We need a three-jaw centric pneumatic gripper for our catalogue. The buyers are small machine shops and integrators who have a robot loading turned parts into lathes. They hold the parts by the outside, in coolant mist and chips, and they mustn't lose a part when the air fails. It's a premium product: they pay for accuracy and long life, though we still watch cost. Plan for 600 a year.

At 6 bar I want 765 N of grip in total, for parts up to 2.9 kg held by friction, with fingers up to 80 mm long. Supply pressure runs from 4 to 6.5 bar. The gripped diameter should change by at least 10 mm, and like parts should come back to the same place within 0.02 mm. Any one jaw must stand a static pull of 1,100 N along the gripper's axis. Rate it IP64 and 5 to 90 °C. Without fingers, keep it inside a 115 mm circle, 75 mm high and 750 g, because the robots are small.

It has to fit what customers already own. The robot plate has three fixings on a 56 mm circle, either M6 from the robot side or M5 bolts from the jaw side, plus two 4 mm pins on the same circle, 90° apart. Each finger takes two M4 screws at 13 mm pitch with 6 mm H7 centring seats, the pair centred 24.5 mm from the axis when closed. Air comes by M5 fittings or straight through the robot plate. Customers use M8 inductive switches or 4 mm magnetic slot switches to see open and closed. We have our own turning, milling and grinding, and the usual suppliers for castings, forgings, sheet metal, mouldings, springs, heat treatment and coatings.

## Design

**What the grip and the fingers demand**

1. **Load cases.** The grip of 765 N is 255 N a jaw. At the tip of an 80 mm finger it acts about 95 mm above the middle of the jaw guide: 255 × 95 = 24 N·m. The second case is 1,100 N of pull on one jaw. The third is a part that touches one jaw first, so that this jaw takes the whole drive force.

**Three jaws that cannot get out of step**

2. **One piston and one wedge.** Three radial cylinders would each need a bore of at least 23 mm for 255 N at 6 bar, before friction, and nothing would tie them together. Instead, one central piston moves a wedge with three slanted hooks, each in a T-slot of its jaw. Raising the wedge opens the jaws.

3. **Ramp of 36.9° from the axis.** The piston moves 8 mm and each jaw 6 mm, so the diameter changes by 12 mm. The ideal force ratio is 8/6 = 1.33. A 45° ramp would save 2 mm of piston travel, but bring the ratio down to 1. With half the force lost to friction, that leaves about 570 N of grip.

4. **Bore of 45 mm.** Less the 14 mm stem, the closing area is 1,437 mm², which gives 862 N at 6 bar. With 277 N from the spring, the grip is (862 + 277) × 1.33 × 0.5 = 759 N fully closed, and about 800 N at mid-stroke. A 40 mm bore would give about 626 N. A 50 mm bore would leave 0.35 mm of wall beside the M5 bolt holes on the 56 mm circle.

**Holding on without air, inside 75 mm**

5. **A closing spring.** A check valve would hold only until the seals leak down. The spring has 3.2 mm wire, 28.2 mm outside diameter and 4.5 active coils, for 15.2 N/mm. It gives 277 N closed and 398 N open. At 4 bar the piston opens with 1,590 × 0.4 = 636 N, which leaves 238 N before friction. Holding 2.9 kg by the spring alone, at a friction coefficient of 0.1, would take about 427 N closed and 549 N open. Only 87 N would then remain to open at 4 bar, about what the seals are expected to drag. I keep the weaker spring, but its shortfall could drop a part, so a pilot-operated check valve in the closing line, right at the gripper or, with plate-fed air, at the robot plate, must trap the air behind the piston when the supply fails. How long valve and seals hold 2.9 kg with a reserve has to be measured; within that time the robot, warned by a pressure switch in the supply, must rest the part on a support, as the jaws can't open without air.

6. **Spring, stem guide and piston nested.** The piston is a cup that hangs into a deep bottom cover. The spring stands in the cup, and the stem's bush sits in a hub inside the spring. The same spring on top of a flat piston would need 24.8 mm more cylinder. A flat cover as thick as the 12 mm robot threads would win back only 10.5 mm, so the gripper would be about 82 mm high.

**Long fingers on short guides**

7. **Three ribs a side.** The jaws are 10 mm wide and 14 mm over the ribs, which have 15° flanks. Fully open, the middle rib still has 24 mm in its guide. With 1.5 mm of contact on each of six ribs, the edge pressure is 6 × 24,300 / (9 × 24²) = 28 MPa. A single rib a side would triple it. The jaws are hardened steel and slide directly in hard-anodised aluminium. Each is ground to its measured guide, with 0.015 mm of play a flank.

8. **Hooks and stem.** If one jaw takes everything at 6.5 bar, just short of fully open, its hook sees (934 + 398) / 0.6 = 2,220 N before friction. Even over the 8.2 mm of the 4 mm web that is engaged with the jaws closed, that is 68 MPa. The sideways force on the stem is up to 1,332 × 1.33 = 1,780 N, or 8.5 MPa over the 14 × 15 mm bush. The pressure at the bush's edge is higher and needs a test.

**Keeping chips out of moving slots**

9. **Plate, shims and caps.** A 2 mm plate covers the head, and caps close the arm ends. Each jaw carries a 1.2 mm shim over its slot in the plate, with 1.9 mm of overlap or more at both ends of travel, less 0.25 mm of play. An O-ring under the intermediate jaw presses the shim down. A purge port leads to the wedge chamber.

**Seeing open and closed**

10. **Two cams, two brackets.** The jaws move together, so one cam signals closed and another open. Their flags pass 0.8 mm above the stops of the M8 switches. Spindles set them through plugged holes in the caps. Two magnets in the piston serve the slot switches.

**Air without outside pipes**

11. **Drilled passages.** The M5 ports sit 16° either side of the front. Port A leads through the cover to the room under the piston and opens the jaws. Port B rises to a groove under the cylinder roof and closes them. Both also reach M3 ports in the base, which are plugged when hoses are used. There are no cables of our own.

**Making 600 a year**

- Housing, cover and piston: 7075-T6, turned from bar, milled and anodised. Cast blanks would need tooling and still have the bore and guides machined. Housing and cover weigh about 0.3 kg; in steel they would pass the 750 g limit alone.
- Wedge and base jaws: 16MnCr5, machined, case-hardened, then ground where they slide.
- Caps and intermediate jaws: 7075-T6, milled from flat bar and hard anodised.
- Plate and shims: stainless 304, laser-cut and coated, so their outlines need no press tool.
- Switch cams: free-cutting steel, milled.
- Centring sleeves: 100Cr6, turned, hardened and ground.
- Sensor brackets: PA6-GF30, moulded with one slide for bore and slit. Blind plugs: turned acetal.
- Closing spring: wound to our drawing, ends ground, shot peened and preset.
- Bought: composite bush, nitrile seals, magnets, screws, pins and washers, also the check valve and the O-rings and plugs for plate-fed air.

**Assembly and service**

1. Fit stem seal, bush and the dowel for the cover. Fit the cams to two jaws and slide all three jaws into their own guides, stopped 12 mm out by a setting ring.
2. Lower the wedge. The bush takes the stem first; then the hooks enter the T-slots and draw the jaws in.
3. Fit spring and piston from below. A press holds the piston against 277 N until its M6 screw is tight.
4. Fit the bottom cover with its seals.
5. Fit the caps loosely with sealant, tighten the plate, then the caps.
6. Add sleeves, shims, O-rings and intermediate jaws, then the switch brackets. Test stroke, force and leaks.

The shims and their O-rings come off from above without opening the cylinder. Removing the piston needs the press again. The check valve needs a hand release: before anyone works on the gripper, the part must be supported and the trapped air let out.

**Check against the brief**

- Grip 765 N at 6 bar: missed by 6 N fully closed. The estimate of 759 N depends on friction, which grows with finger length. The bore must grow, 46 mm giving about 29 N more, with the groove under the roof kept at 48.4 mm to spare the wall, and the grip be measured with 80 mm fingers.
- 2.9 kg by friction: to be tested with the grip. 765 × 0.1 = 76 N against 28 N of weight, a factor of 2.7 at rest.
- Holding the part without air: missed for 2.9 kg in a smooth friction grip. The spring gives about 185 N, enough for 1.9 kg at rest with no reserve. Heavier parts, and any reserve for motion, depend on the check valve, and only for as long as it and the seals hold.
- 4 to 6.5 bar: to be tested, above all opening at 4 bar with the check valve in.
- Diameter change 10 mm: met, 12 mm.
- Return within 0.02 mm: to be tested under load. An unloaded 80 mm finger can rock sideways about 0.015 / 7 × 95 = 0.2 mm each way. If the grip doesn't take that up alike each time, the flank play must shrink.
- 80 mm fingers: guide pressure 28 MPa at 765 N; wear to be tested. One jaw taking all the force at 6.5 bar has 888 N at its fingertip and 98 MPa in its guide; whether the anodised grooves bear that must be worked out.
- 1,100 N pull: met by calculation. The guide sees about 11 MPa at its edge, each M4 finger screw 550 N (63 MPa), and the worst M3 cover screw about (1,034 + 1,100) / 6 + 350 from tilting = 710 N (140 MPa) with 6.5 bar inside. 7075-T6 yields at about 500 MPa, class 8.8 screws at 640 MPa, and the usual M3 preload of about 2 kN keeps the joint shut.
- IP64, and 5 to 90 °C: to be tested.
- Long life: not shown. The buyer must name the cycles; then the spring's fatigue, at 640 to 920 MPa, has to be worked out and wear tested.
- 115 mm circle and 75 mm height: 101.3 mm and 67.8 mm without the check valve; to be checked with it.
- 750 g: estimated at 630 g without the check valve; to be weighed with it.
- Robot and finger interfaces: met, with three M6 threads and two 4 H7 pin holes 90° apart on 56 mm, and M4 threads with 6 H7 seats at 13 mm pitch, centred at 24.5 mm. M5 bolts pass through the 5.1 mm core of the M6 threads.
- Air: met with M5 fittings. Through the robot plate it isn't shown: the base ports lie 26.8 mm from the axis, and the buyer must say where customers' plates have theirs. Supply through the plate needs O-rings in that plate and plugs in the M5 ports, so two O-rings of 3 × 1 mm, the size used between cover and housing, and two M5 plugs go into the box with every gripper.
- Switches: both kinds have their seats; the switching points are to be tested. Slot switches go in from the robot side, before the gripper is mounted.
- 600 a year: suits the chosen processes. Cost: not costed.

Two thin spots need watching. The housing wall is 1.15 mm between the groove under the roof and the bolt holes, where 6.5 bar gives a hoop stress of 0.65 × 24.2 / 1.15 = 14 MPa. The jaw is 0.8 mm thick beside its T-slot between the ribs, so its stress in the one-jaw load case, with the bending from the lips, must be worked out before a proof test.

I haven't yet put the check valve, the larger bore, or the O-rings and M5 plugs for plate-fed air, into the model that follows. Still to be worked out are which valve to buy, its place at port B or at the robot plate, its pilot line from the opening side, its hand release, and whether 4 bar in that pilot line unlocks it against air trapped at 6.5 bar. I won't release the gripper before the valve is in and its holding time is known.

design.py (build123d, millimetres) builds the pieces and their assembly, and ends with product, the parts list, where each made piece names the folder of its shop programs. Its other words: bodies: what moves as one, the first standing still; joins: how the copies of a body hold; joints: a tree, each at 0 in the pose drawn; stops: copies that meet at the end of a range; couples: gears, screws, belts and cables; springs: their two ends; order: each copy with the way it comes from, and how far; show: about six seconds of the product at work; yearly: how many are made in a year; spec: the ratings, loads, sizes and flows of such a product; drives: what moves each axis; tools: tool points with their payload; tolerances: datums, sizes and fits that matter, by piece. Part 1 of 2:

FILE: design.py
"""Three-jaw centric pneumatic gripper, size 64, with closing spring and dust cover.

Most of the main pieces are drawn at their height above the mounting face, those of an arm on +X, with the jaws closed. The rest are drawn at the origin.
The sizes of fits hold after anodising.
"""
from math import atan2, cos, degrees, radians, sin, tan

from build123d import *


# Layout
ARMS = (90, 210, 330)
SIDES = (30, 150, 270)
SENSOR_ARMS = ARMS[1:]
FRONT = SIDES[2]
JAW_STROKE, PISTON_STROKE = 6, 8
RAMP = degrees(atan2(JAW_STROKE, PISTON_STROKE))
PITCH = {2: 0.4, 2.5: 0.45, 3: 0.5, 4: 0.7, 5: 0.8, 6: 1}
TAP_DRILL = {2: 1.6, 2.5: 2.05, 3: 2.5, 4: 3.3, 5: 4.2, 6: 5.1}
CLEARANCE = {2: 2.2, 2.5: 2.9, 3: 3.4, 4: 4.3, 5: 5.3, 6: 6.6}
SUNK_HEAD = {2.5: 5.6, 6: 13.44}  # ISO 10642
LEAD_IN, SEAL_LEAD_IN = 0.3, 20  # the chamfer of a seat, and the angle of one that a seal passes

# Round body
BODY_D, JOINT_Z, BASE_CHAMFER = 64, 17.5, 0.5
FLUTE_FLAT, FLUTE_R = 30, 6.5
SENSOR_R, SENSOR_D = 32, 8  # for M8 inductive switches
SENSOR_HOLE, SENSOR_SEAL_D, SENSOR_SEAL_DEPTH = 8.4, 10.3, 2
SENSOR_STOP_Z, SENSOR_WINDOW = 39.8, 6.8  # the rim of the switch stops on a shoulder, 0.8 under the cam
BOLT_CIRCLE, BOLT_THREAD = 56, 12  # robot side: M5 bolts from above, or M6 from the base
BASE_DOWELS, BASE_DOWEL_D, BASE_DOWEL_DEPTH = (45, 135), 4, 6  # 4 H7 for ISO 8734 pins, on the bolt circle
C_SLOTS, C_SLOT_R, C_SLOT_D, C_SLOT_TOP = (15, 165), 29.3, 4.2, 39  # for 4 mm magnetic switches
C_SLOT_MOUTH, C_SLOT_MOUTH_TOP = 3, 32  # open as far as the set screw of the switch goes
COVER_SCREWS, COVER_SCREW_R = range(0, 360, 60), 27.5
COVER_SCREW_L, COVER_SCREW_SEAT, COVER_SCREW_BORE = 16, 7.5, 6
COVER_THREAD, COVER_DRILL = 7.5, 9
DOWEL_ANGLE, DOWEL_D, DOWEL_L, DOWEL_DEPTH = BASE_DOWELS[1], 3, 8, 4.5  # m6 in H7, shut in
DOWEL_SLOT_L, DOWEL_SLOT_W = 3.8, 3.04  # the spigot centres the cover; the dowel, in a radial slot, only clocks it

# Head
HEAD_D, HEAD_Z, TOP_Z, ARM_END = 79, 36.8, 57, 38
FLAT, FLAT_CHAMFER, CHAMFER_ANGLE = 29.4, 2, 30
LEDGE, LEDGE_Z, LEDGE_CHAMFER = 33.8, 42.4, 0.3
RECESS_W, RECESS_CHAMFER = 10.2, 0.4
POCKET_R, POCKET_D, POCKET_CHAMFER, POCKET_DEPTH = 18, 7.3, 0.15, 8  # for a pressure piece
PURGE_Z, PURGE_SINK = 46.2, 3.6
PURGE_THREAD, PURGE_PLUG_DEPTH = 7.8, 3  # M3
PURGE_MOUTH = BOLT_CIRCLE / 2 - RECESS_W / 2
NAMEPLATE_X, NAMEPLATE_Y, NAMEPLATE_L, NAMEPLATE_W, NAMEPLATE_DEPTH = 15, -24.1, 20.5, 5.8, 0.3

# Cylinder
BORE, BORE_LEAD_IN, ROOF_Z, STEM_D = 45, 1.5, 37.8, 14
BORE_MOUTH = BORE + 2 * BORE_LEAD_IN * tan(radians(SEAL_LEAD_IN))  # wider than the rings of piston and cover
RELIEF_D, RELIEF_W = 48.4, 2  # a groove under the roof: the boring bar runs out in it, and air from port B comes in by it
SPIGOT_H, SPIGOT_PLAY = 5, 0.04
COVER_GROOVE_D, COVER_GROOVE_W, COVER_LAND = 42.2, 2.4, 1.2
CAVITY_MOUTH, CAVITY_D, CAVITY_CONE_Z, CAVITY_FLOOR = 39.4, 35, 17, 2.2
CONE_H = (CAVITY_MOUTH - CAVITY_D) / 2

# Stem guide: a hub hangs from the roof inside the spring, with the bush above and the seal below
BUSH_D, BUSH_L, BUSH_Z, BUSH_LEAD_IN, STEM_PLAY = 16, 15, 25, 0.6, 0.02
GUIDE_D, GUIDE_CHAMFER, STEM_HOLE, STEM_LAND = 20.6, 0.6, 14.2, 1.2
STEM_GROOVE_D, STEM_GROOVE_W = 17.1, 2.2
STEM_GROOVE_Z = BUSH_Z - STEM_LAND - STEM_GROOVE_W
GUIDE_Z = STEM_GROOVE_Z - STEM_LAND

# Air: port A opens, port B closes
PORT_A, PORT_B, PORT_Z = FRONT - 16, FRONT + 16, 23.7
PORT_FACE, PORT_FACE_D, PORT_SINK = 31.5, 9, 5.6
PORT_THREAD, PORT_DRILL = 5, 6.5  # M5
PASSAGE_R, PASSAGE_D = 26.8, 2.5
PASSAGE_LEAN, PASSAGE_DEPTH = 6.5, 21  # passage B leans inward, and ends in the groove under the roof
TRANSFER_D, TRANSFER_DEPTH = 5.1, 0.8
BASE_PORT_THREAD = 5.5  # M3

# Piston and spring
PISTON_PLAY, PISTON_CHAMFER = 0.2, 1.5  # the bush carries the piston, which touches the bore by its seal only
RIM_Z, RIM_TOP = JOINT_Z + SPIGOT_H, ROOF_Z - PISTON_STROKE
PISTON_GROOVE_D, PISTON_GROOVE_W, PISTON_LAND = 40.4, 3.2, 1.2
CUP_D, CUP_Z, CUP_FLOOR, SPRING_SEAT_D = 33, 2.5, 5, 29
HUB_D, HUB_Z, STEM_Z = 18, 12, 6.5
KEY_D, KEY_L, KEY_FLAT, KEY_RUN_OUT = 13.6, 2.2, 6.1, 4  # the flat on the end of the stem faces the rear arm, and sets the magnets to the C-slots
KEY_SEAT_D, KEY_SEAT_L, KEY_SEAT_FLAT, KEY_SEAT_CORNER = 13.8, 2, 6.25, 2.2
PISTON_SCREW_L, PISTON_SINK = 20, 13.6
STEM_THREAD, STEM_DRILL = 18, 20
SCREW_SEAL_D, SCREW_SEAL_DEPTH = 10.6, 1.15  # in the end of the stem: no air passes along the piston screw
MAGNET_D, MAGNET_H, MAGNET_R, MAGNET_HOLE, MAGNET_DEPTH = 4, 5, 17.35, 4.1, 5.5
SPRING_WIRE, SPRING_D, SPRING_COILS, SPRING_FREE = 3.2, 28.2, 4.5, 51
SPRING_L = ROOF_Z - CUP_FLOOR

# Multi-tooth guide
FLOOR_Z, CHAMBER_D = 40.3, 17
JAW_W, JAW_Z, JAW_TOP, JAW_NOSE, JAW_END = 10, 42, 56.7, 3.3, 37.5  # the underside stays out of the range of the switches
RIB_H, RIB_FLANK, RIB_W, RIB_Z, RIB_PITCH = 2, 15, 1.4, 43.4, 4.6  # RIB_W is the thickness at the tip; the gaps take the grinding wheel
RIB_TIP = JAW_W / 2 + RIB_H
RIBS = [RIB_Z + k * RIB_PITCH for k in range(3)]
FLANK_PLAY, TIP_PLAY, CORE_PLAY = 0.015, 0.02, 0.5  # each jaw is ground to its measured guide, and stays with it
RIB_LEAD_IN, RIB_NOTCH_W, RIB_NOTCH_DEPTH = 0.5, 1.5, 0.8

# Wedge hook
WEDGE_Z, WEDGE_H, WEDGE_R, WEDGE_TIP, WEDGE_BLEND = 40.6, 8, 19.5, 19, 16
HOOK_W, HOOK_T, WEB_W, GROOVE_W = 8, 2.6, 4, 2.6
HOOK_PLAY, HOOK_SIDE_PLAY, LIP_T = 0.02, 0.2, 2.3
LIP_FACE = HOOK_T + HOOK_PLAY + LIP_T
HOOK_FOOT, FUNNEL = 18.6, 0.6  # the lead-ins of hook and T-slot find each other from 0.8 off
FUNNEL_OUT = WEDGE_R - (JAW_TOP - WEDGE_Z) * tan(radians(RAMP))
FUNNEL_IN = FUNNEL_OUT - HOOK_T

# Finger side: M4 at 13 pitch, with 6 H7 seats for centring sleeves
JAW_MID, JAW_PITCH = 24.5, 13
JAW_SCREWS = (JAW_MID - JAW_PITCH / 2, JAW_MID + JAW_PITCH / 2)
JAW_SCREW_L, JAW_THREAD, JAW_DRILL = 14, 8.9, 10.1
PAD_Z, BOSS_L, BOSS_W, BOSS_R = 57.5, 21, 11.4, 4
SLEEVE_D, SLEEVE_BORE, SLEEVE_L, SLEEVE_PLAY = 6, 4.2, 5.2, 0.02
SLEEVE_SEAT, TOP_SEAT, TOP_LEAD_IN, FLANGE_HOLE = 3, 2.4, 0.15, 5.6
FLANGE_L, FLANGE_W, FLANGE_R, FLANGE_Z, FLANGE_TOP, FLANGE_EDGE = 24.4, 14.8, 5.7, 61.4, 63.3, 1
WASHER_D, WASHER_T = 8, 0.5
JAW_RING_CORD = 1.5

# Switch cams
CAM_POCKET, CAM_POCKET_W, CAM_POCKET_TOP, CAM_POCKET_CORNER = (20, 34.5), 7.8, 45.9, 1.6
CAM_L, CAM_W, CAM_TOP = 3, 7.6, 45.8
FLAG_L, FLAG_REACH, FLAG_Z, FLAG_TOP = 3, 2, 40.6, 41.8  # the flag hangs under the jaw, and reaches out below its end wall
CAM_SCREW_Y, CAM_SCREW_Z = 1.8, 43.8
CAM_SCREW_L, CAM_SCREW_BORE, CAM_SCREW_SEAT = 14, 4, 1.85  # the spindle's head stands proud, under the lock screw's washer
CAM_LOCK_L, CAM_WASHER_D, CAM_WASHER_T = 4, 5, 0.3
CAM_SETTINGS = (32.5, 24.5)  # one flag covers its switch's axis in the last 0.5 of closing, the other of opening; each can be set from 24.1 to 33.4

# Dust cover
PLATE_T, PLATE_W, PLATE_END, PLATE_CORNER, PLATE_BLEND = 2, 19.2, 49.4, 1.5, 20
PLATE_TOP = TOP_Z + PLATE_T
PLATE_SCREW_R, TIP_SCREW_R, TIP_SCREW_Y = 10.8, 46.2, 5.2
PLATE_SINK, PLATE_SCREW_HEAD, PLATE_SCREW_RIM = 5.7, 4.7, 0.4
PLATE_SCREW_L, PLATE_THREAD, PLATE_DRILL = 6, 4.8, 6
SLOT_PLAY, WINDOW_PLAY = 0.4, 0.25
SHIM_T, SHIM_W, SHIM_IN, SHIM_OUT, SHIM_CHAMFER, SHIM_CORNER = 1.2, 17.2, 5.7, 43.7, 2.4, 3
CAP_END, CAP_W, CAP_CHAMFER = 49.5, 22.4, 0.5
RIDGE_TOP, RIDGE_GAP, RIDGE_CHAMFER = 58.7, 19.6, 1.1
CAP_POCKET_W, CAP_POCKET_Z, CAP_POCKET_END, CAP_POCKET_CORNER = 15.2, 40, 44, 2.5
CAP_SCREW_Y, CAP_SCREW_Z, CAP_SCREW_SEAT, CAP_NOTCH_R = 8, 39, 46.5, 2.7
CAP_SCREW_L, CAP_SCREW_HOLE, CAP_THREAD, CAP_DRILL = 16, 2.7, 8.3, 9.5
CAP_PLUG_L, CAP_RECESS_W = 3, 6  # the recess takes the cam's lock screw when the jaw is open

# Sensor brackets
BRACKET_Z, BRACKET_W, BRACKET_DRAFT, BRACKET_EDGE = 25.3, 23.4, 1, 0.5
BRACKET_BACK_R, SLIT_X, SLIT_W = 6.3, 33, 1
BRACKET_SCREW_Y, BRACKET_SCREW_Z, BRACKET_SINK = 7.8, 31, 5.2
BRACKET_SCREW_HOLE, BRACKET_SCREW_L, BRACKET_THREAD, BRACKET_DRILL = 2.7, 12, 4.8, 5.8
CORING_D, CORING_DEPTH, CORING_Y, CORING_Z = 2.2, 5.5, 7.3, 3.6  # takes the lump out of the solid side
BLIND_Z, BLIND_CHAMFER, BLIND_PLAY = 15, 0.4, 0.05

UP = (Align.CENTER, Align.CENTER, Align.MIN)
DOWN = (Align.CENTER, Align.CENTER, Align.MAX)
OUTWARD = (Align.MIN, Align.CENTER)


def polar(angle, r, z=0, side=0):
    """The point r from the axis at that angle, and so far to its left."""
    a = radians(angle)
    return (r * cos(a) - side * sin(a), r * sin(a) + side * cos(a), z)


# The slanted air hole starts square to the cone in the bottom cover
CROSS_START = polar(PORT_A, CAVITY_MOUTH / 2 - CONE_H / 2, CAVITY_CONE_Z - CONE_H / 2)
CROSS_WAY = tuple(Vector(polar(PORT_A, 1, -1)).normalized())
CROSS_DEPTH = (PASSAGE_R - CAVITY_MOUTH / 2 + CONE_H / 2) / cos(radians(45))

PASSAGE_START = polar(PORT_B, PASSAGE_R, JOINT_Z)
PASSAGE_WAY = polar(PORT_B, -sin(radians(PASSAGE_LEAN)), cos(radians(PASSAGE_LEAN)))

PLATE_SCREWS = [polar(angle, PLATE_SCREW_R, PLATE_TOP) for angle in SIDES]
PLATE_SCREWS += [polar(angle, TIP_SCREW_R, PLATE_TOP, side * TIP_SCREW_Y) for angle in ARMS for side in (-1, 1)]


def radial(angle, r, z=0, side=0):
    """A plane that faces away from the axis; its y points up."""
    return Plane(polar(angle, r, z, side), x_dir=polar(angle + 90, 1), z_dir=polar(angle, 1))


def from_below(point):
    return Plane(point, x_dir=(1, 0, 0), z_dir=(0, 0, -1))


def ramp_plane(angle=0):
    """The outer face of a hook: x runs down the ramp from its lower edge, z stands square to it."""
    down = Vector(polar(angle, sin(radians(RAMP)), -cos(radians(RAMP))))
    out = Vector(polar(angle, cos(radians(RAMP)), sin(radians(RAMP))))
    return Plane(polar(angle, WEDGE_R, WEDGE_Z), x_dir=down, z_dir=out)


def hole(d, depth):
    Cylinder(d / 2, depth, align=DOWN, mode=Mode.SUBTRACT)


def tapped(d, thread, depth):
    hole(d, thread)
    hole(TAP_DRILL[d], depth)


def countersink(d):
    Cone(0, d / 2, d / 2, align=DOWN, mode=Mode.SUBTRACT)


def seat(d, depth, lead_in=LEAD_IN):
    """A hole with its lead-in."""
    hole(d, depth)
    Cone(d / 2, d / 2 + lead_in, lead_in, align=DOWN, mode=Mode.SUBTRACT)


def half_section(points):
    with BuildSketch(Plane.XZ) as section:
        Polygon(*points, align=None)
    return section.sketch


def flutes(z):
    """The flats and flutes under the arms, which run through cover and housing."""
    with BuildSketch(Plane.XY.offset(z)) as reliefs:
        for angle in ARMS:
            with Locations(polar(angle, FLUTE_FLAT)):
                Rectangle(BODY_D / 2 - FLUTE_FLAT + 1, BODY_D / 2, rotation=angle, align=OUTWARD)
            with Locations(polar(angle, SENSOR_R)):
                Circle(FLUTE_R)
    return reliefs.sketch


def c_slots():
    with BuildSketch() as slots:
        for angle in C_SLOTS:
            with Locations(polar(angle, C_SLOT_R)):
                Circle(C_SLOT_D / 2)
                Rectangle(C_SLOT_D, C_SLOT_MOUTH, rotation=angle, align=OUTWARD)
    return slots.sketch


def rib_half(y, guide=False):
    """Half of a rib's thickness, or of its groove's width, so far from the middle of the jaw."""
    return RIB_W / 2 + guide * FLANK_PLAY + (RIB_TIP - y) * tan(radians(RIB_FLANK))


def ribbed_outline(bottom, top, guide=False):
    """The corners of the jaw's cross-section, or of its guide, which has play."""
    root, tip = JAW_W / 2 + guide * CORE_PLAY, RIB_TIP + guide * TIP_PLAY
    wide, narrow = rib_half(root, guide), rib_half(tip, guide)
    right = [(root, bottom)]
    for z in RIBS:
        right += [(root, z - wide), (tip, z - narrow), (tip, z + narrow), (root, z + wide)]
    right.append((root, top))
    return right + [(-y, z) for y, z in reversed(right)]


def rib_notches():
    """On the jaw's slanted face: the ends of the slots that bevel the sharp upper edge of each rib."""
    face = ramp_plane().offset(-LIP_FACE)
    down = lambda z: (face.origin.Z - z) / cos(radians(RAMP)) + RIB_LEAD_IN - RIB_NOTCH_W / 2
    ends = (JAW_W / 2 + RIB_NOTCH_W / 2 + 0.1, RIB_TIP + RIB_NOTCH_W)
    return [[(down(z + rib_half(y)), side * y) for y in ends] for side in (-1, 1) for z in RIBS]


def key_seat():
    with BuildSketch() as outline:
        Circle(KEY_SEAT_D / 2)
        with Locations(polar(ARMS[0], KEY_SEAT_FLAT)):
            Rectangle(KEY_SEAT_D, KEY_SEAT_D, rotation=ARMS[0], align=OUTWARD, mode=Mode.SUBTRACT)
        fillet(outline.vertices().group_by(Axis.Y)[-1], KEY_SEAT_CORNER)
    return outline.sketch


def star(length, width, blend):
    """Three arms with round blends between them."""
    with BuildSketch() as outline:
        for angle in ARMS:
            Rectangle(length, width, rotation=angle, align=OUTWARD)
        fillet(outline.vertices().sort_by_distance((0, 0))[:3], blend)
    return outline.sketch


def make_housing():
    r, bore, stem, bush, guide = BODY_D / 2, BORE / 2, STEM_HOLE / 2, BUSH_D / 2, GUIDE_D / 2
    groove, groove_top = STEM_GROOVE_D / 2, STEM_GROOVE_Z + STEM_GROOVE_W
    steep = 1 / tan(radians(CHAMFER_ANGLE))
    with BuildPart() as housing:
        revolve(half_section([
            (BORE_MOUTH / 2, JOINT_Z), (r, JOINT_Z), (r, HEAD_Z), (HEAD_D / 2, HEAD_Z), (HEAD_D / 2, TOP_Z), (CHAMBER_D / 2, TOP_Z),
            (CHAMBER_D / 2, FLOOR_Z), (bush + BUSH_LEAD_IN / steep, FLOOR_Z), (bush, FLOOR_Z - BUSH_LEAD_IN), (bush, BUSH_Z),
            (stem, BUSH_Z), (stem, groove_top), (groove, groove_top), (groove, STEM_GROOVE_Z), (stem, STEM_GROOVE_Z), (stem, GUIDE_Z),
            (guide - GUIDE_CHAMFER, GUIDE_Z), (guide, GUIDE_Z + GUIDE_CHAMFER), (guide, ROOF_Z),
            (RELIEF_D / 2, ROOF_Z), (RELIEF_D / 2, ROOF_Z - RELIEF_W), (bore, ROOF_Z - RELIEF_W), (bore, JOINT_Z + BORE_LEAD_IN),
        ]), Axis.Z)
        extrude(flutes(JOINT_Z), HEAD_Z - JOINT_Z, mode=Mode.SUBTRACT)
        with Locations(*(polar(angle, C_SLOT_R, C_SLOT_TOP) for angle in C_SLOTS)):
            hole(C_SLOT_D, C_SLOT_TOP - JOINT_Z)
        extrude(Plane.XY.offset(JOINT_Z) * c_slots(), C_SLOT_MOUTH_TOP - JOINT_Z, mode=Mode.SUBTRACT)

        # The three sides: chamfer, flat and ledge, with the recess for the mounting bolt
        for angle in SIDES:
            with BuildSketch(Plane.XZ.rotated((0, 0, angle))):
                Polygon((FLAT - FLAT_CHAMFER, TOP_Z), (FLAT, TOP_Z - FLAT_CHAMFER * steep), (FLAT, LEDGE_Z), (LEDGE - LEDGE_CHAMFER, LEDGE_Z),
                        (LEDGE, LEDGE_Z - LEDGE_CHAMFER * steep), (LEDGE, HEAD_Z), (HEAD_D, HEAD_Z), (HEAD_D, TOP_Z), align=None)
            extrude(amount=HEAD_D / 2, both=True, mode=Mode.SUBTRACT)
            with BuildSketch(Plane.XY.offset(LEDGE_Z)):
                with Locations(polar(angle, BOLT_CIRCLE / 2)):
                    Circle(RECESS_W / 2)
                    Rectangle(RECESS_W, RECESS_W, rotation=angle, align=OUTWARD)
            extrude(amount=TOP_Z - LEDGE_Z, mode=Mode.SUBTRACT)
            with BuildSketch(Plane.XY.offset(TOP_Z)):
                with Locations(polar(angle, BOLT_CIRCLE / 2 + RECESS_W / 2)):
                    SlotCenterToCenter(RECESS_W, RECESS_W + 2 * RECESS_CHAMFER, rotation=angle)
            extrude(amount=-2 * RECESS_CHAMFER, taper=45, mode=Mode.SUBTRACT)
            with Locations(polar(angle, BOLT_CIRCLE / 2, LEDGE_Z)):
                seat(CLEARANCE[5], LEDGE_Z - JOINT_Z)
            with Locations(polar(angle, POCKET_R, TOP_Z)):
                seat(POCKET_D, POCKET_DEPTH, POCKET_CHAMFER)
            with Locations(polar(angle, PLATE_SCREW_R, TOP_Z)):
                tapped(2.5, PLATE_THREAD, PLATE_DRILL)
        with BuildSketch(Plane.XY.offset(TOP_Z)):
            with Locations((NAMEPLATE_X, NAMEPLATE_Y)):
                SlotOverall(NAMEPLATE_L, NAMEPLATE_W)
        extrude(amount=-NAMEPLATE_DEPTH, mode=Mode.SUBTRACT)

        # The three arms: end face, toothed guide and the threads of the cap
        for angle in ARMS:
            with Locations(radial(angle, ARM_END, HEAD_Z)):
                Box(HEAD_D, TOP_Z, HEAD_D, align=(Align.CENTER, Align.MIN, Align.MIN), mode=Mode.SUBTRACT)
            with BuildSketch(radial(angle, 0)):
                Polygon(*ribbed_outline(FLOOR_Z, TOP_Z, guide=True), align=None)
            extrude(amount=ARM_END, mode=Mode.SUBTRACT)
            with Locations(*(radial(angle, ARM_END, CAP_SCREW_Z, y) for y in (-CAP_SCREW_Y, CAP_SCREW_Y))):
                tapped(2.5, CAP_THREAD, CAP_DRILL)
        for angle in SENSOR_ARMS:
            with Locations(from_below(polar(angle, SENSOR_R, HEAD_Z))):
                hole(SENSOR_WINDOW, FLOOR_Z - HEAD_Z)
                hole(SENSOR_HOLE, SENSOR_STOP_Z - HEAD_Z)
                hole(SENSOR_SEAL_D, SENSOR_SEAL_DEPTH)
            with Locations(*(radial(angle, FLUTE_FLAT, BRACKET_SCREW_Z, y) for y in (-BRACKET_SCREW_Y, BRACKET_SCREW_Y))):
                tapped(2.5, BRACKET_THREAD, BRACKET_DRILL)

        # Joint face
        with Locations(*(from_below(polar(angle, COVER_SCREW_R, JOINT_Z)) for angle in COVER_SCREWS)):
            tapped(3, COVER_THREAD, COVER_DRILL)
        with Locations(from_below(polar(DOWEL_ANGLE, BOLT_CIRCLE / 2, JOINT_Z))):
            seat(DOWEL_D, DOWEL_DEPTH)

        # Air ports, their passages, and the purge port
        with Locations(radial(PORT_A, PORT_FACE, PORT_Z), radial(PORT_B, PORT_FACE, PORT_Z)):
            Cylinder(PORT_FACE_D / 2, r - PORT_FACE, align=UP, mode=Mode.SUBTRACT)
            tapped(5, PORT_THREAD, PORT_DRILL)
            countersink(PORT_SINK)
        with Locations(polar(PORT_A, PASSAGE_R, PORT_Z)):
            hole(PASSAGE_D, PORT_Z - JOINT_Z)
        with Locations(Plane(Vector(PASSAGE_START) - Vector(PASSAGE_WAY), z_dir=-Vector(PASSAGE_WAY))):
            hole(PASSAGE_D, PASSAGE_DEPTH + 1)
        with Locations(radial(FRONT, PURGE_MOUTH + 1, PURGE_Z)):
            tapped(3, PURGE_THREAD + 1, PURGE_MOUTH + 1)
            countersink(PURGE_SINK + 2)
    return housing.part


def make_bottom_cover():
    r, spigot = BODY_D / 2, (BORE - SPIGOT_PLAY) / 2
    groove = JOINT_Z + COVER_LAND
    with BuildPart() as cover:
        revolve(half_section([
            (0, 0), (r - BASE_CHAMFER, 0), (r, BASE_CHAMFER), (r, JOINT_Z - LEAD_IN), (r - LEAD_IN, JOINT_Z), (spigot, JOINT_Z),
            (spigot, groove), (COVER_GROOVE_D / 2, groove), (COVER_GROOVE_D / 2, groove + COVER_GROOVE_W), (spigot, groove + COVER_GROOVE_W),
            (spigot, RIM_Z - LEAD_IN), (spigot - LEAD_IN, RIM_Z), (CAVITY_MOUTH / 2, RIM_Z), (CAVITY_MOUTH / 2, CAVITY_CONE_Z),
            (CAVITY_D / 2, CAVITY_CONE_Z - CONE_H), (CAVITY_D / 2, CAVITY_FLOOR), (0, CAVITY_FLOOR),
        ]), Axis.Z)
        extrude(flutes(0) + c_slots(), JOINT_Z, mode=Mode.SUBTRACT)

        # Robot side
        with Locations(*(from_below(polar(angle, BOLT_CIRCLE / 2)) for angle in SIDES)):
            tapped(6, BOLT_THREAD, JOINT_Z)
        with Locations(*(from_below(polar(angle, BOLT_CIRCLE / 2)) for angle in BASE_DOWELS)):
            seat(BASE_DOWEL_D, BASE_DOWEL_DEPTH)
        with Locations(*(from_below(polar(angle, COVER_SCREW_R)) for angle in COVER_SCREWS)):
            hole(COVER_SCREW_BORE, COVER_SCREW_SEAT)
            hole(CLEARANCE[3], JOINT_Z)
        with BuildSketch(Plane(polar(DOWEL_ANGLE, BOLT_CIRCLE / 2, JOINT_Z))):
            SlotOverall(DOWEL_SLOT_L, DOWEL_SLOT_W, rotation=DOWEL_ANGLE)
        extrude(amount=-DOWEL_DEPTH, mode=Mode.SUBTRACT)

        # Both passages end in base ports; a slanted hole leads from A to the room under the piston
        for angle in (PORT_A, PORT_B):
            with Locations(from_below(polar(angle, PASSAGE_R))):
                tapped(3, BASE_PORT_THREAD, JOINT_Z)
            with Locations(polar(angle, PASSAGE_R, JOINT_Z)):
                hole(TRANSFER_D, TRANSFER_DEPTH)
        with Locations(Plane(Vector(CROSS_START) - Vector(CROSS_WAY), z_dir=-Vector(CROSS_WAY))):
            hole(PASSAGE_D, CROSS_DEPTH + 1)
    return cover.part


def make_piston():
    r, groove = (BORE - PISTON_PLAY) / 2, RIM_Z + PISTON_LAND
    with BuildPart() as piston:
        revolve(half_section([
            (0, CUP_Z), (CUP_D / 2 - LEAD_IN, CUP_Z), (CUP_D / 2, CUP_Z + LEAD_IN), (CUP_D / 2, RIM_Z), (r - LEAD_IN, RIM_Z), (r, RIM_Z + LEAD_IN),
            (r, groove), (PISTON_GROOVE_D / 2, groove), (PISTON_GROOVE_D / 2, groove + PISTON_GROOVE_W), (r, groove + PISTON_GROOVE_W),
            (r, RIM_TOP - PISTON_CHAMFER), (r - PISTON_CHAMFER, RIM_TOP), (SPRING_SEAT_D / 2 + LEAD_IN, RIM_TOP), (SPRING_SEAT_D / 2, RIM_TOP - LEAD_IN),
            (SPRING_SEAT_D / 2, CUP_FLOOR), (HUB_D / 2, CUP_FLOOR), (HUB_D / 2, HUB_Z), (0, HUB_Z),
        ]), Axis.Z)
        with Locations((0, 0, HUB_Z)):
            seat(STEM_D, HUB_Z - STEM_Z - KEY_SEAT_L)
        extrude(Plane.XY.offset(STEM_Z) * key_seat(), KEY_SEAT_L, mode=Mode.SUBTRACT)
        with Locations(from_below((0, 0, CUP_Z))):
            hole(CLEARANCE[6], HUB_Z)
            countersink(PISTON_SINK)
        with Locations(*(polar(angle, MAGNET_R, RIM_TOP) for angle in C_SLOTS)):
            hole(MAGNET_HOLE, MAGNET_DEPTH)
    return piston.part


def make_wedge():
    stem, key, key_top, run = (STEM_D - STEM_PLAY) / 2, KEY_D / 2, STEM_Z + KEY_L, 4 * WEDGE_H
    with BuildPart() as wedge:
        extrude(Plane.XY.offset(WEDGE_Z) * star(WEDGE_TIP, HOOK_W, WEDGE_BLEND), WEDGE_H)
        with Locations((0, 0, WEDGE_Z)):
            Cone(HOOK_FOOT, HOOK_FOOT + WEDGE_H, WEDGE_H, align=UP, mode=Mode.INTERSECT)
        revolve(half_section([
            (0, STEM_Z), (key - LEAD_IN, STEM_Z), (key, STEM_Z + LEAD_IN), (key, key_top),
            (stem, key_top + (stem - key) / tan(radians(SEAL_LEAD_IN))), (stem, WEDGE_Z), (0, WEDGE_Z),
        ]), Axis.Z)
        with BuildSketch(Plane.XZ.rotated((0, 0, ARMS[0]))):
            with Locations((KEY_FLAT + KEY_RUN_OUT, STEM_Z)):
                SlotCenterToCenter(2 * KEY_L, 2 * KEY_RUN_OUT, rotation=90)
        extrude(amount=stem, both=True, mode=Mode.SUBTRACT)
        for angle in ARMS:
            with Locations(ramp_plane(angle)):
                Box(run, 2 * HOOK_W, WEDGE_H, align=UP, mode=Mode.SUBTRACT)
                with Locations(*((0, side * (WEB_W + HOOK_W) / 2, -HOOK_T) for side in (-1, 1))):
                    Box(run, HOOK_W, GROOVE_W, align=DOWN, mode=Mode.SUBTRACT)
        with Locations(from_below((0, 0, STEM_Z))):
            tapped(6, STEM_THREAD, STEM_DRILL)
            hole(SCREW_SEAL_D, SCREW_SEAL_DEPTH)
    return wedge.part


def make_base_jaw():
    run, face = 4 * (JAW_TOP - JAW_Z), ramp_plane().offset(-LIP_FACE)
    with BuildPart() as jaw:
        with BuildSketch(radial(0, JAW_NOSE)):
            Polygon(*ribbed_outline(JAW_Z, JAW_TOP), align=None)
        extrude(amount=JAW_END - JAW_NOSE)
        with BuildSketch(Plane.XY.offset(JAW_TOP)):
            with Locations((JAW_MID, 0)):
                RectangleRounded(BOSS_L, JAW_W, BOSS_R)
        extrude(amount=PAD_Z - JAW_TOP)

        # Slanted face and T-slot for the hook
        with Locations(face):
            Box(run, 2 * JAW_W, JAW_END, align=DOWN, mode=Mode.SUBTRACT)
        with Locations(ramp_plane().offset(HOOK_PLAY)):
            Box(run, WEB_W + 2 * HOOK_SIDE_PLAY, JAW_END, align=DOWN, mode=Mode.SUBTRACT)
            Box(run, HOOK_W + 2 * HOOK_SIDE_PLAY, HOOK_T + 2 * HOOK_PLAY, align=DOWN, mode=Mode.SUBTRACT)

        # Lead-ins: a funnel at the top of the T-slot, and bevels on the tip and the upper flank of each rib
        with BuildSketch(Plane(((FUNNEL_IN + FUNNEL_OUT) / 2, 0, JAW_TOP))):
            RectangleRounded(HOOK_T + 2 * FUNNEL, HOOK_W + 2 * FUNNEL, FUNNEL)
        extrude(amount=0.1 - FUNNEL, taper=45, mode=Mode.SUBTRACT)
        with Locations(face):
            with Locations((0, -RIB_TIP, 0), (0, RIB_TIP, 0)):
                Box(run, RIB_LEAD_IN * 2**0.5, RIB_LEAD_IN * 2**0.5, rotation=(45, 0, 0), mode=Mode.SUBTRACT)
        with BuildSketch(face):
            for root, tip in rib_notches():
                SlotCenterPoint(tip, root, RIB_NOTCH_W)
        extrude(amount=RIB_NOTCH_DEPTH, mode=Mode.SUBTRACT)

        with Locations(*((x, 0, PAD_Z) for x in JAW_SCREWS)):
            seat(SLEEVE_D, SLEEVE_SEAT)
            tapped(4, JAW_THREAD, JAW_DRILL)

        # Pocket of the switch cam: the cam rides on a spindle, whose head the screw beside it keeps in and locks
        with BuildSketch(Plane.XY.offset(JAW_Z)):
            with Locations((sum(CAM_POCKET) / 2, 0)):
                RectangleRounded(CAM_POCKET[1] - CAM_POCKET[0], CAM_POCKET_W, CAM_POCKET_CORNER)
        extrude(amount=CAM_POCKET_TOP - JAW_Z, mode=Mode.SUBTRACT)
        wall = JAW_END - CAM_POCKET[1] + CAM_POCKET_CORNER
        with BuildSketch(radial(0, JAW_END, JAW_Z, CAM_SCREW_Y)):
            SlotCenterToCenter(2 * (CAM_SCREW_Z - JAW_Z), CAM_SCREW_BORE, rotation=90)
        extrude(amount=-CAM_SCREW_SEAT, mode=Mode.SUBTRACT)
        with Locations(radial(0, JAW_END, CAM_SCREW_Z, CAM_SCREW_Y)):
            hole(CLEARANCE[2], wall)
        with Locations(radial(0, JAW_END, CAM_SCREW_Z, -CAM_SCREW_Y)):
            hole(2, wall)
    return jaw.part


def make_switch_cam():
    """The outer face of its block lies at x = 0."""
    heel = FLAG_REACH - FLAG_L
    with BuildPart() as cam:
        extrude(half_section([
            (heel, FLAG_Z), (FLAG_REACH, FLAG_Z), (FLAG_REACH, FLAG_TOP), (0, FLAG_TOP), (0, CAM_TOP), (-CAM_L, CAM_TOP), (-CAM_L, JAW_Z), (heel, JAW_Z),
        ]), CAM_W / 2, both=True)
        with Locations(radial(0, 0, CAM_SCREW_Z, CAM_SCREW_Y)):
            hole(2, CAM_L)
    return cam.part


def make_spring():
    with BuildPart() as spring:
        with BuildSketch():
            Circle(SPRING_D / 2)
            Circle(SPRING_D / 2 - SPRING_WIRE, mode=Mode.SUBTRACT)
        extrude(amount=SPRING_L)
    return spring.part


def make_end_cap():
    w, gap = CAP_W / 2, RIDGE_GAP / 2
    right = [(w, HEAD_Z), (w, RIDGE_TOP - RIDGE_CHAMFER), (w - RIDGE_CHAMFER, RIDGE_TOP), (gap, RIDGE_TOP), (gap, TOP_Z)]
    with BuildPart() as cap:
        with BuildSketch(radial(0, ARM_END)):
            Polygon(*right, *((-y, z) for y, z in reversed(right)), align=None)
        extrude(amount=CAP_END - ARM_END)
        with Locations((CAP_END, -w, HEAD_Z), (CAP_END, w, HEAD_Z)):
            Box(CAP_CHAMFER * 2**0.5, CAP_CHAMFER * 2**0.5, RIDGE_TOP - HEAD_Z, rotation=(0, 0, 45), align=UP, mode=Mode.SUBTRACT)
        with BuildSketch(radial(0, ARM_END, CAP_POCKET_Z)):
            RectangleRounded(CAP_POCKET_W, TOP_Z, CAP_POCKET_CORNER, align=(Align.CENTER, Align.MIN))
        extrude(amount=CAP_POCKET_END - ARM_END, mode=Mode.SUBTRACT)
        with BuildSketch(radial(0, ARM_END, CAM_SCREW_Z)):
            SlotCenterToCenter(2 * CAM_SCREW_Y, CAP_RECESS_W)
        extrude(amount=CAP_END - CAP_PLUG_L - ARM_END, mode=Mode.SUBTRACT)

        # The screw heads lie in notches of the lower corners
        reach = 4 * CAP_NOTCH_R
        with BuildSketch(radial(0, CAP_SCREW_SEAT, CAP_SCREW_Z + CAP_NOTCH_R - reach / 2)):
            with GridLocations(2 * (CAP_SCREW_Y - CAP_NOTCH_R) + reach, 0, 2, 1):
                RectangleRounded(reach, reach, CAP_NOTCH_R)
        extrude(amount=CAP_END - CAP_SCREW_SEAT, mode=Mode.SUBTRACT)
        for side in (-1, 1):
            with Locations(radial(0, CAP_END, CAP_SCREW_Z, side * CAP_SCREW_Y)):
                hole(CAP_SCREW_HOLE, CAP_END - ARM_END)
            with Locations(radial(0, CAP_END, CAM_SCREW_Z, side * CAM_SCREW_Y)):
                hole(2.5, CAP_PLUG_L)
            with Locations((TIP_SCREW_R, side * TIP_SCREW_Y, TOP_Z)):
                tapped(2.5, PLATE_THREAD, PLATE_DRILL)
    return cap.part


def dust_plate_outline():
    with BuildSketch() as outline:
        add(star(PLATE_END, PLATE_W, PLATE_BLEND))
        fillet(outline.vertices().sort_by_distance((0, 0))[-6:], PLATE_CORNER)
        with PolarLocations(JAW_MID + JAW_STROKE / 2, 3, start_angle=ARMS[0]):
            RectangleRounded(BOSS_L + JAW_STROKE + 2 * SLOT_PLAY, BOSS_W + 2 * SLOT_PLAY, BOSS_R + SLOT_PLAY, mode=Mode.SUBTRACT)
    return outline.sketch


def make_dust_plate():
    with BuildPart() as plate:
        extrude(Plane.XY.offset(TOP_Z) * dust_plate_outline(), PLATE_T)
        with Locations(*PLATE_SCREWS):
            hole(CLEARANCE[2.5], PLATE_T)
            countersink(PLATE_SINK)
    return plate.part


def shim_outline():
    with BuildSketch() as outline:
        with Locations((SHIM_IN, 0)):
            Rectangle(SHIM_OUT - SHIM_IN, SHIM_W, align=OUTWARD)
        chamfer(outline.vertices().group_by(Axis.X)[0], SHIM_CHAMFER)
        fillet(outline.vertices().group_by(Axis.X)[-1], SHIM_CORNER)
        with Locations((JAW_MID, 0)):
            RectangleRounded(BOSS_L + 2 * WINDOW_PLAY, BOSS_W + 2 * WINDOW_PLAY, BOSS_R + WINDOW_PLAY, mode=Mode.SUBTRACT)
    return outline.sketch


def make_shim():
    with BuildPart() as shim:
        extrude(Plane.XY.offset(PLATE_TOP) * shim_outline(), SHIM_T)
    return shim.part


def make_intermediate_jaw():
    with BuildPart() as jaw:
        with BuildSketch(Plane((JAW_MID, 0, FLANGE_Z))):
            RectangleRounded(FLANGE_L, FLANGE_W, FLANGE_R)
        extrude(amount=FLANGE_TOP - FLANGE_Z)
        fillet(jaw.edges().group_by(Axis.Z)[-1], FLANGE_EDGE)
        with BuildSketch(Plane((JAW_MID, 0, PAD_Z))):
            RectangleRounded(BOSS_L, BOSS_W, BOSS_R)
        extrude(amount=FLANGE_Z - PAD_Z)
        chamfer(jaw.edges().group_by(Axis.Z)[0], LEAD_IN)
        with Locations(*((x, 0, FLANGE_TOP) for x in JAW_SCREWS)):
            seat(SLEEVE_D, TOP_SEAT, TOP_LEAD_IN)
            hole(FLANGE_HOLE, FLANGE_TOP - PAD_Z)
        with Locations(*(from_below((x, 0, PAD_Z)) for x in JAW_SCREWS)):
            seat(SLEEVE_D, TOP_SEAT)
    return jaw.part


def make_centring_sleeve():
    with BuildPart() as sleeve:
        Cylinder((SLEEVE_D - SLEEVE_PLAY) / 2, SLEEVE_L, align=UP)
        chamfer(sleeve.edges().filter_by(GeomType.CIRCLE), LEAD_IN)
        with Locations((0, 0, SLEEVE_L)):
            hole(SLEEVE_BORE, SLEEVE_L)
    return sleeve.part


def bracket_blank():
    """The bracket before its bore, slit and screw holes; it is drafted both ways from the face that sits on the housing."""
    mid, high = (BRACKET_Z + HEAD_Z) / 2, HEAD_Z - BRACKET_Z
    with BuildPart() as blank:
        for x in (SENSOR_R - FLUTE_R, FLUTE_FLAT):
            with BuildSketch(radial(0, x, mid)):
                Rectangle(BRACKET_W, high - 2 * (FLUTE_FLAT - x) * tan(radians(BRACKET_DRAFT)))
        loft()
        with Locations((SENSOR_R, 0, BRACKET_Z - 1)):
            Cylinder(BRACKET_BACK_R, high + 2, align=UP, mode=Mode.INTERSECT)
        for x in (FLUTE_FLAT, ARM_END):
            with BuildSketch(radial(0, x, mid)):
                taper = 2 * (x - FLUTE_FLAT) * tan(radians(BRACKET_DRAFT))
                Rectangle(BRACKET_W - taper, high - taper)
        loft()
        fillet(blank.faces().sort_by(Axis.X)[-1].edges(), BRACKET_EDGE)
    return blank.part


def bracket_bore():
    with BuildSketch() as bore:
        with Locations((SENSOR_R, 0)):
            Circle(SENSOR_D / 2)
        with Locations((SLIT_X, 0)):
            Rectangle(SLIT_W, BRACKET_W / 2 + 1, align=(Align.CENTER, Align.MAX))
    return bore.sketch


def bracket_coring():
    with BuildPart() as pins:
        with Locations(*(radial(0, FLUTE_FLAT, BRACKET_SCREW_Z + z, CORING_Y) for z in (-CORING_Z, CORING_Z))):
            Cylinder(CORING_D / 2, CORING_DEPTH, align=UP)
    return pins.part


def make_sensor_bracket():
    with BuildPart() as bracket:
        add(bracket_blank())
        extrude(Plane.XY.offset(BRACKET_Z) * bracket_bore(), HEAD_Z - BRACKET_Z, mode=Mode.SUBTRACT)
        with Locations(*(radial(0, ARM_END, BRACKET_SCREW_Z, y) for y in (-BRACKET_SCREW_Y, BRACKET_SCREW_Y))):
            hole(BRACKET_SCREW_HOLE, ARM_END - FLUTE_FLAT)
            countersink(BRACKET_SINK)
        add(bracket_coring(), mode=Mode.SUBTRACT)
    return bracket.part


def make_blind_plug():
    with BuildPart() as plug:
        Cylinder((SENSOR_D - BLIND_PLAY) / 2, SENSOR_STOP_Z - BLIND_Z, align=UP)
        chamfer(plug.edges().filter_by(GeomType.CIRCLE), BLIND_CHAMFER)
    return plug.part


# Bought parts


def socket(key, top, depth):
    with BuildSketch(Plane.XY.offset(top)) as hexagon:
        RegularPolygon(key / 2, 6, major_radius=False)
    extrude(hexagon.sketch, -depth, mode=Mode.SUBTRACT)


def lobed_socket(across, depth):
    """ISO 10664, by its size over the lobes."""
    with BuildSketch() as lobes:
        Circle(across / 2)
        with PolarLocations(0.54 * across, 6):
            Circle(0.18 * across, mode=Mode.SUBTRACT)
    extrude(lobes.sketch, -depth, mode=Mode.SUBTRACT)


def make_cap_screw(d, length):
    head, key = {2: (3.8, 1.5), 2.5: (4.5, 2), 3: (5.5, 2.5), 4: (7, 3)}[d]
    with BuildPart() as screw:
        Cylinder(head / 2, d, align=UP)
        fillet(screw.edges().sort_by(Axis.Z)[-1], d / 6)
        Cylinder(d / 2, length, align=DOWN)
        chamfer(screw.edges().sort_by(Axis.Z)[0], d / 10)
        socket(key, d, 0.55 * d)
    return screw.part


def make_countersunk_screw(d, length, head, key, rim=0, lobed=False):
    cone = rim + (head - d) / 2
    edge = [(head / 2, -rim)] if rim else []
    with BuildPart() as screw:
        revolve(half_section([(0, -length), (0.4 * d, -length), (d / 2, d / 10 - length), (d / 2, -cone), *edge, (head / 2, 0), (0, 0)]), Axis.Z)
        if lobed:
            lobed_socket(key, 0.3 * d)
        else:
            socket(key, 0, 0.44 * d)
    return screw.part


def make_set_screw(d, length):
    with BuildPart() as screw:
        Cylinder(d / 2, length, align=DOWN)
        chamfer(screw.edges().sort_by(Axis.Z)[0], 0.12 * d)
        socket({2.5: 1.3, 3: 1.5}[d], 0, 0.39 * length)
    return screw.part


def make_cam_lock_screw():
    """Its captive washer bears at z = 0."""
    with BuildPart() as screw:
        with Locations((0, 0, CAM_WASHER_T)):
            add(make_cap_screw(2, CAM_LOCK_L))
        Cylinder(CAM_WASHER_D / 2, CAM_WASHER_T, align=UP)
    return screw.part


def make_washer():
    with BuildPart() as washer:
        with BuildSketch():
            Circle(WASHER_D / 2)
            Circle(CLEARANCE[4] / 2, mode=Mode.SUBTRACT)
        extrude(amount=WASHER_T)
    return washer.part


def make_pin(d, length, edge):
    with BuildPart() as pin:
        Cylinder(d / 2, length, align=UP)
        chamfer(pin.edges().filter_by(GeomType.CIRCLE), edge)
    return pin.part


def make_stem_bush():
    """A wrapped bush of steel, lined with bronze and PTFE; its joint lies between two arms, clear of the hooks' thrust."""
    with BuildPart() as bush:
        Cylinder(BUSH_D / 2, BUSH_L, align=UP)
        chamfer(bush.edges().filter_by(GeomType.CIRCLE), 0.6, 0.2, reference=bush.faces().filter_by(GeomType.CYLINDER)[0])
        Hole(STEM_D / 2)
        chamfer(bush.edges().filter_by(GeomType.CIRCLE).group_by(SortBy.RADIUS)[0], 0.2)
        with Locations(polar(FRONT + 30, BUSH_D / 2)):
            Box(BUSH_D / 2, 0.2, BUSH_L, rotation=(0, 0, FRONT + 30), align=UP, mode=Mode.SUBTRACT)
    return bush.part


def make_o_ring(bore, cord):
    with BuildPart() as ring:
        Torus((bore + cord) / 2, cord / 2)
    return ring.part


def make_x_ring(inner, outer, cord):
    """A four-lipped ring with its free cord, centred in the gap between these two diameters, which squeezes it."""
    lip = cord / 4
    with BuildPart() as ring:
        with BuildSketch(Plane.XZ):
            with Locations(((inner + outer) / 4, 0)):
                Rectangle(3 * lip, 3 * lip)
                with GridLocations(cord - 1.8 * lip, cord - 1.8 * lip, 2, 2):
                    Circle(0.9 * lip)
        revolve(axis=Axis.Z)
    return ring.part


def make_jaw_ring():
    """An O-ring 18 x 1.5, as it lies round the boss of the intermediate jaw."""
    cord = JAW_RING_CORD
    with BuildSketch() as lay:
        RectangleRounded(BOSS_L + cord, BOSS_W + cord, BOSS_R + cord / 2)
    with BuildPart() as ring:
        with BuildSketch(Plane.YZ):
            with Locations(((BOSS_W + cord) / 2, 0)):
                Circle(cord / 2)
        sweep(path=lay.wire())
    return ring.part


def arm(angle):
    return Rot(0, 0, angle)


def facing(angle, r, z, side=0):
    return radial(angle, r, z, side).location


def under(point):
    return from_below(point).location

if __name__ == "__main__":
    base_jaw, switch_cam, end_cap, shim = make_base_jaw(), make_switch_cam(), make_end_cap(), make_shim()
    intermediate_jaw, sleeve, bracket, blind_plug = make_intermediate_jaw(), make_centring_sleeve(), make_sensor_bracket(), make_blind_plug()
    jaw_screw, washer, jaw_ring = make_cap_screw(4, JAW_SCREW_L), make_washer(), make_jaw_ring()
    cover_screw, cap_screw, cam_screw = make_cap_screw(3, COVER_SCREW_L), make_cap_screw(2.5, CAP_SCREW_L), make_cap_screw(2, CAM_SCREW_L)
    plate_screw = make_countersunk_screw(2.5, PLATE_SCREW_L, PLATE_SCREW_HEAD, 2.4, PLATE_SCREW_RIM, lobed=True)
    bracket_screw = make_countersunk_screw(2.5, BRACKET_SCREW_L, SUNK_HEAD[2.5], 1.5)
    port_plug, cap_plug = make_set_screw(3, 4), make_set_screw(2.5, CAP_PLUG_L)
    magnet, transfer_ring, small_ring = make_pin(MAGNET_D, MAGNET_H, 0.2), make_o_ring(3, 1), make_o_ring(7.5, 1.5)
    cam_lock, spindle_seat = make_cam_lock_screw(), JAW_END - CAM_SCREW_SEAT
    plate_screw_sunk = (PLATE_SINK - PLATE_SCREW_HEAD) / 2 - PLATE_SCREW_RIM

    assembly = Compound(children=[
        Location() * make_housing(),  # Housing-1
        Location() * make_bottom_cover(),  # Bottom cover-1
        Location() * make_piston(),  # Piston-1
        Location() * make_wedge(),  # Wedge-1
        Pos(0, 0, BUSH_Z) * make_stem_bush(),  # Stem bush-1
        Pos(0, 0, CUP_FLOOR) * make_spring(),  # Closing spring-1
        under((0, 0, CUP_Z + (PISTON_SINK - SUNK_HEAD[6]) / 2)) * make_countersunk_screw(6, PISTON_SCREW_L, SUNK_HEAD[6], 4),  # Piston screw, thread lock-1
        *[Pos(polar(a, MAGNET_R, RIM_TOP - MAGNET_DEPTH)) * magnet for a in C_SLOTS],  # Magnet
        Pos(0, 0, STEM_Z + SCREW_SEAL_DEPTH / 2) * small_ring,  # Screw seal-1
        Pos(0, 0, RIM_Z + PISTON_LAND + PISTON_GROOVE_W / 2) * make_x_ring(PISTON_GROOVE_D, BORE, 2.62),  # Piston seal-1
        Pos(0, 0, STEM_GROOVE_Z + STEM_GROOVE_W / 2) * make_x_ring(STEM_D, STEM_GROOVE_D, 1.78),  # Stem seal-1
        Pos(0, 0, JOINT_Z + COVER_LAND + COVER_GROOVE_W / 2) * make_o_ring((COVER_GROOVE_D + BORE) / 2 - 1.78, 1.78),  # Cover seal-1
        *[Pos(polar(a, PASSAGE_R, JOINT_Z - TRANSFER_DEPTH / 2)) * transfer_ring for a in (PORT_A, PORT_B)],  # Transfer seal
        Pos(polar(DOWEL_ANGLE, BOLT_CIRCLE / 2, JOINT_Z - DOWEL_L / 2)) * make_pin(DOWEL_D, DOWEL_L, LEAD_IN),  # Cover dowel-1
        *[under(polar(a, COVER_SCREW_R, COVER_SCREW_SEAT)) * cover_screw for a in COVER_SCREWS],  # Cover screw, thread lock
        *[under(polar(a, PASSAGE_R, LEAD_IN)) * port_plug for a in (PORT_A, PORT_B)],  # Port plug, thread lock
        facing(FRONT, PURGE_MOUTH - PURGE_PLUG_DEPTH, PURGE_Z) * port_plug,  # Port plug, thread lock-3
        *[arm(a) * base_jaw for a in ARMS],  # Base jaw
        *[arm(a) * Pos(x, 0, 0) * switch_cam for a, x in zip(SENSOR_ARMS, CAM_SETTINGS)],  # Switch cam
        *[facing(a, spindle_seat, CAM_SCREW_Z, CAM_SCREW_Y) * cam_screw for a in SENSOR_ARMS],  # Cam spindle
        *[facing(a, spindle_seat + 2, CAM_SCREW_Z, -CAM_SCREW_Y) * cam_lock for a in SENSOR_ARMS],  # Cam lock screw, thread lock
        *[arm(a) * end_cap for a in ARMS],  # End cap
        *[facing(a, CAP_SCREW_SEAT, CAP_SCREW_Z, s * CAP_SCREW_Y) * cap_screw for a in ARMS for s in (-1, 1)],  # Cap screw, thread lock
        *[facing(a, CAP_END, CAM_SCREW_Z, s * CAM_SCREW_Y) * cap_plug for a in ARMS for s in (-1, 1)],  # Cap plug, thread lock
        Location() * make_dust_plate(),  # Dust plate-1
        *[Pos(x, y, z - plate_screw_sunk) * plate_screw for x, y, z in PLATE_SCREWS],  # Plate screw, thread lock
        *[Pos(polar(a, r, PAD_Z - SLEEVE_SEAT)) * sleeve for a in ARMS for r in JAW_SCREWS],  # Centring sleeve
        *[arm(a) * shim for a in ARMS],  # Shim
        *[arm(a) * Pos(JAW_MID, 0, (PLATE_TOP + SHIM_T + FLANGE_Z) / 2) * jaw_ring for a in ARMS],  # Jaw seal
        *[arm(a) * intermediate_jaw for a in ARMS],  # Intermediate jaw
        *[Pos(polar(a, r, FLANGE_TOP)) * washer for a in ARMS for r in JAW_SCREWS],  # Washer
        *[Pos(polar(a, r, FLANGE_TOP + WASHER_T)) * jaw_screw for a in ARMS for r in JAW_SCREWS],  # Jaw screw
        *[Pos(polar(a, SENSOR_R, HEAD_Z + SENSOR_SEAL_DEPTH / 2)) * small_ring for a in SENSOR_ARMS],  # Sensor seal
        *[arm(a) * bracket for a in SENSOR_ARMS],  # Sensor bracket
        *[facing(a, ARM_END - (BRACKET_SINK - SUNK_HEAD[2.5]) / 2, BRACKET_SCREW_Z, s * BRACKET_SCREW_Y) * bracket_screw for a in SENSOR_ARMS for s in (-1, 1)],  # Bracket screw, thread lock
        *[Pos(polar(a, SENSOR_R, BLIND_Z)) * blind_plug for a in SENSOR_ARMS],  # Blind plug
    ])


def thread(d, start, end, male=False):
    return {"male": male, "d": d, "pitch": PITCH[d], "from": list(start), "to": list(end)}


def copies(name, *numbers):
    return [f"{name}-{n}" for n in numbers]


def jaw_body(n):
    own = [f"{name}-{n}" for name in ("Base jaw", "Intermediate jaw", "Shim", "Jaw seal")]
    pairs = [copy for name in ("Centring sleeve", "Washer", "Jaw screw") for copy in copies(name, 2 * n - 1, 2 * n)]
    return own + pairs + CAM_SETS.get(n, [])


def put(names, way, travel, **more):
    return {"put": [names] if isinstance(names, str) else names, "from": list(way), "travel": travel, **more}


ABOVE, BELOW = (0, 0, 1), (0, 0, -1)
OUT = {n: polar(angle, 1) for n, angle in enumerate(ARMS, 1)}
CAM_SETS = {k + 1: [f"Switch cam-{k}", f"Cam spindle-{k}", f"Cam lock screw, thread lock-{k}"] for k in (1, 2)}
GRIP, AXIAL_LOAD = 765, 1100  # newtons: all three jaws at 6 bar, and the allowed pull
FINGER_L = 80  # the longest finger that the user may fit
OLIVE, BRONZE, GREY = "#9a9884 anodised aluminium", "#7b7564 anodised aluminium", "#66686c steel"


def size(at, band, **more):
    return {"at": list(at), "size": band, **more}


def place(at, band):
    return {"at": list(at), "place": band}


def tooth_faces(angle, flank_band, tip_band, guide=False):
    """The flanks and tips of a jaw's ribs, or the faces of the grooves that they run in."""
    y, tip = RIB_TIP - RIB_H / 3, RIB_TIP + guide * TIP_PLAY
    spots = ((y, -rib_half(y, guide), flank_band), (tip, 0, tip_band), (y, rib_half(y, guide), flank_band))
    return [place(polar(angle, JAW_MID, z + up, side * out), band) for z in RIBS for side in (-1, 1) for out, up, band in spots]


def hook_faces(angle, band, play=0):
    """The face and the two backs of a hook, or the floor and the lips of its T-slot."""
    y = (HOOK_W + WEB_W) / 4
    spots = ((0, play), (-y, -HOOK_T - play), (y, -HOOK_T - play))
    return [place(ramp_plane(angle).from_local_coords((-WEDGE_H * 0.8, *spot)), band) for spot in spots]


def sleeve_seats(z):
    return [size((x, 0, z), "H7", d=SLEEVE_D, position=0.02) for x in JAW_SCREWS]


FINE = "ISO 2768-fH"
BORE_SKIN, SPIGOT_SKIN = (BORE / 2, 0, RIM_TOP), ((BORE - SPIGOT_PLAY) / 2, 0, RIM_Z - 2 * LEAD_IN)
STEM_SKIN, PILOT_SKIN = ((STEM_D - STEM_PLAY) / 2, 0, ROOF_Z), (STEM_D / 2, 0, HUB_Z - 1)
JOINT_FACE, STEM_END = polar(10, COVER_SCREW_R, JOINT_Z), ((SCREW_SEAL_D + 1) / 2, 0, STEM_Z)
TOLERANCES = {
    "Housing": {"general": FINE, "datums": [JOINT_FACE, BORE_SKIN], "features": [
        size(BORE_SKIN, "H7", ra=0.4),
        size((BUSH_D / 2, 0, BUSH_Z + BUSH_L / 2), "H7", position=0.04),
        size((STEM_GROOVE_D / 2, 0, STEM_GROOVE_Z + STEM_GROOVE_W / 2), "H9"),
        size(polar(DOWEL_ANGLE, BOLT_CIRCLE / 2, JOINT_Z + DOWEL_DEPTH / 2), "H7", d=DOWEL_D, position=0.06),
        place((MAGNET_R, 0, ROOF_Z), 0.05),
        place(polar(ARMS[0], JAW_MID, FLOOR_Z), 0.05),
        *(place(polar(angle, SENSOR_R + (SENSOR_HOLE + SENSOR_WINDOW) / 4, SENSOR_STOP_Z), 0.05) for angle in SENSOR_ARMS),
        *(face for angle in ARMS for face in tooth_faces(angle, 0.013, 0.015, guide=True))]},
    "Bottom cover": {"general": FINE, "datums": [JOINT_FACE, SPIGOT_SKIN], "features": [
        size(SPIGOT_SKIN, "h7"),
        size((COVER_GROOVE_D / 2, 0, JOINT_Z + COVER_LAND + COVER_GROOVE_W / 2), "h9"),
        place((CAVITY_MOUTH / 2 + 1, 0, RIM_Z), 0.03),
        place((0, 0, CAVITY_FLOOR), 0.05),
        *(place(polar(DOWEL_ANGLE, BOLT_CIRCLE / 2, JOINT_Z - DOWEL_DEPTH / 2, side * DOWEL_SLOT_W / 2), 0.012) for side in (-1, 1)),
        *(size(polar(angle, BOLT_CIRCLE / 2, BASE_DOWEL_DEPTH / 2), "H7", d=BASE_DOWEL_D, position=0.04) for angle in BASE_DOWELS)]},
    "Piston": {"general": FINE, "datums": [STEM_END, PILOT_SKIN], "features": [
        size(PILOT_SKIN, "H7"),
        size(((BORE - PISTON_PLAY) / 2, 0, RIM_Z + PISTON_LAND / 2), "h8", position=0.02),
        size((PISTON_GROOVE_D / 2, 0, RIM_Z + PISTON_LAND + PISTON_GROOVE_W / 2), "h9"),
        *(place((r, 0, z), 0.05) for r, z in ((MAGNET_R, RIM_Z), (MAGNET_R, RIM_TOP), (HUB_D / 2, CUP_Z)))]},
    "Wedge": {"general": FINE, "datums": [STEM_END, STEM_SKIN], "features": [
        size(STEM_SKIN, "h6", ra=0.4),
        place(polar(ARMS[0], STEM_D, WEDGE_Z), 0.05),
        place((0, 0, WEDGE_Z + WEDGE_H), 0.05),
        *(face for angle in ARMS for face in hook_faces(angle, 0.008))]},
    "Base jaw": {"general": FINE, "features": [*sleeve_seats(PAD_Z - SLEEVE_SEAT / 2), *tooth_faces(0, 0.004, 0.004), *hook_faces(0, 0.008, HOOK_PLAY)]},
    "Intermediate jaw": {"general": FINE, "features": [*sleeve_seats(PAD_Z + TOP_SEAT / 2), *sleeve_seats(FLANGE_TOP - TOP_SEAT / 2)]},
    "Centring sleeve": {"general": FINE, "features": [size(((SLEEVE_D - SLEEVE_PLAY) / 2, 0, SLEEVE_L / 2), "h6")]},
    **{name: {"general": FINE} for name in ("End cap", "Switch cam")},
}

# Supply: filtered air at 4 to 6.5 bar from the user's 5/2 valve, to port A (opens) and port B (closes).
# At 6 bar the piston closes with 860 N and the spring adds 277 N; the ramps give 4/3 of that, and friction takes about half.
# At 4 bar the piston opens with 636 N against the spring's 398 N. The greased seals drag with about 70 N in all.
# The gripper has no electrics of its own; the sensor bores and C-slots take the user's switches.
product = {
    "name": "Three-jaw centric pneumatic gripper, size 64, with closing spring and dust cover",
    "yearly": 600,
    "pieces": {
        "Housing": {"folder": "housing", "material": "aluminium 7075-T6", "finish": OLIVE},
        "Bottom cover": {"folder": "bottom_cover", "material": "aluminium 7075-T6", "finish": OLIVE},
        "Piston": {"folder": "piston", "material": "aluminium 7075-T6", "finish": "anodised aluminium"},
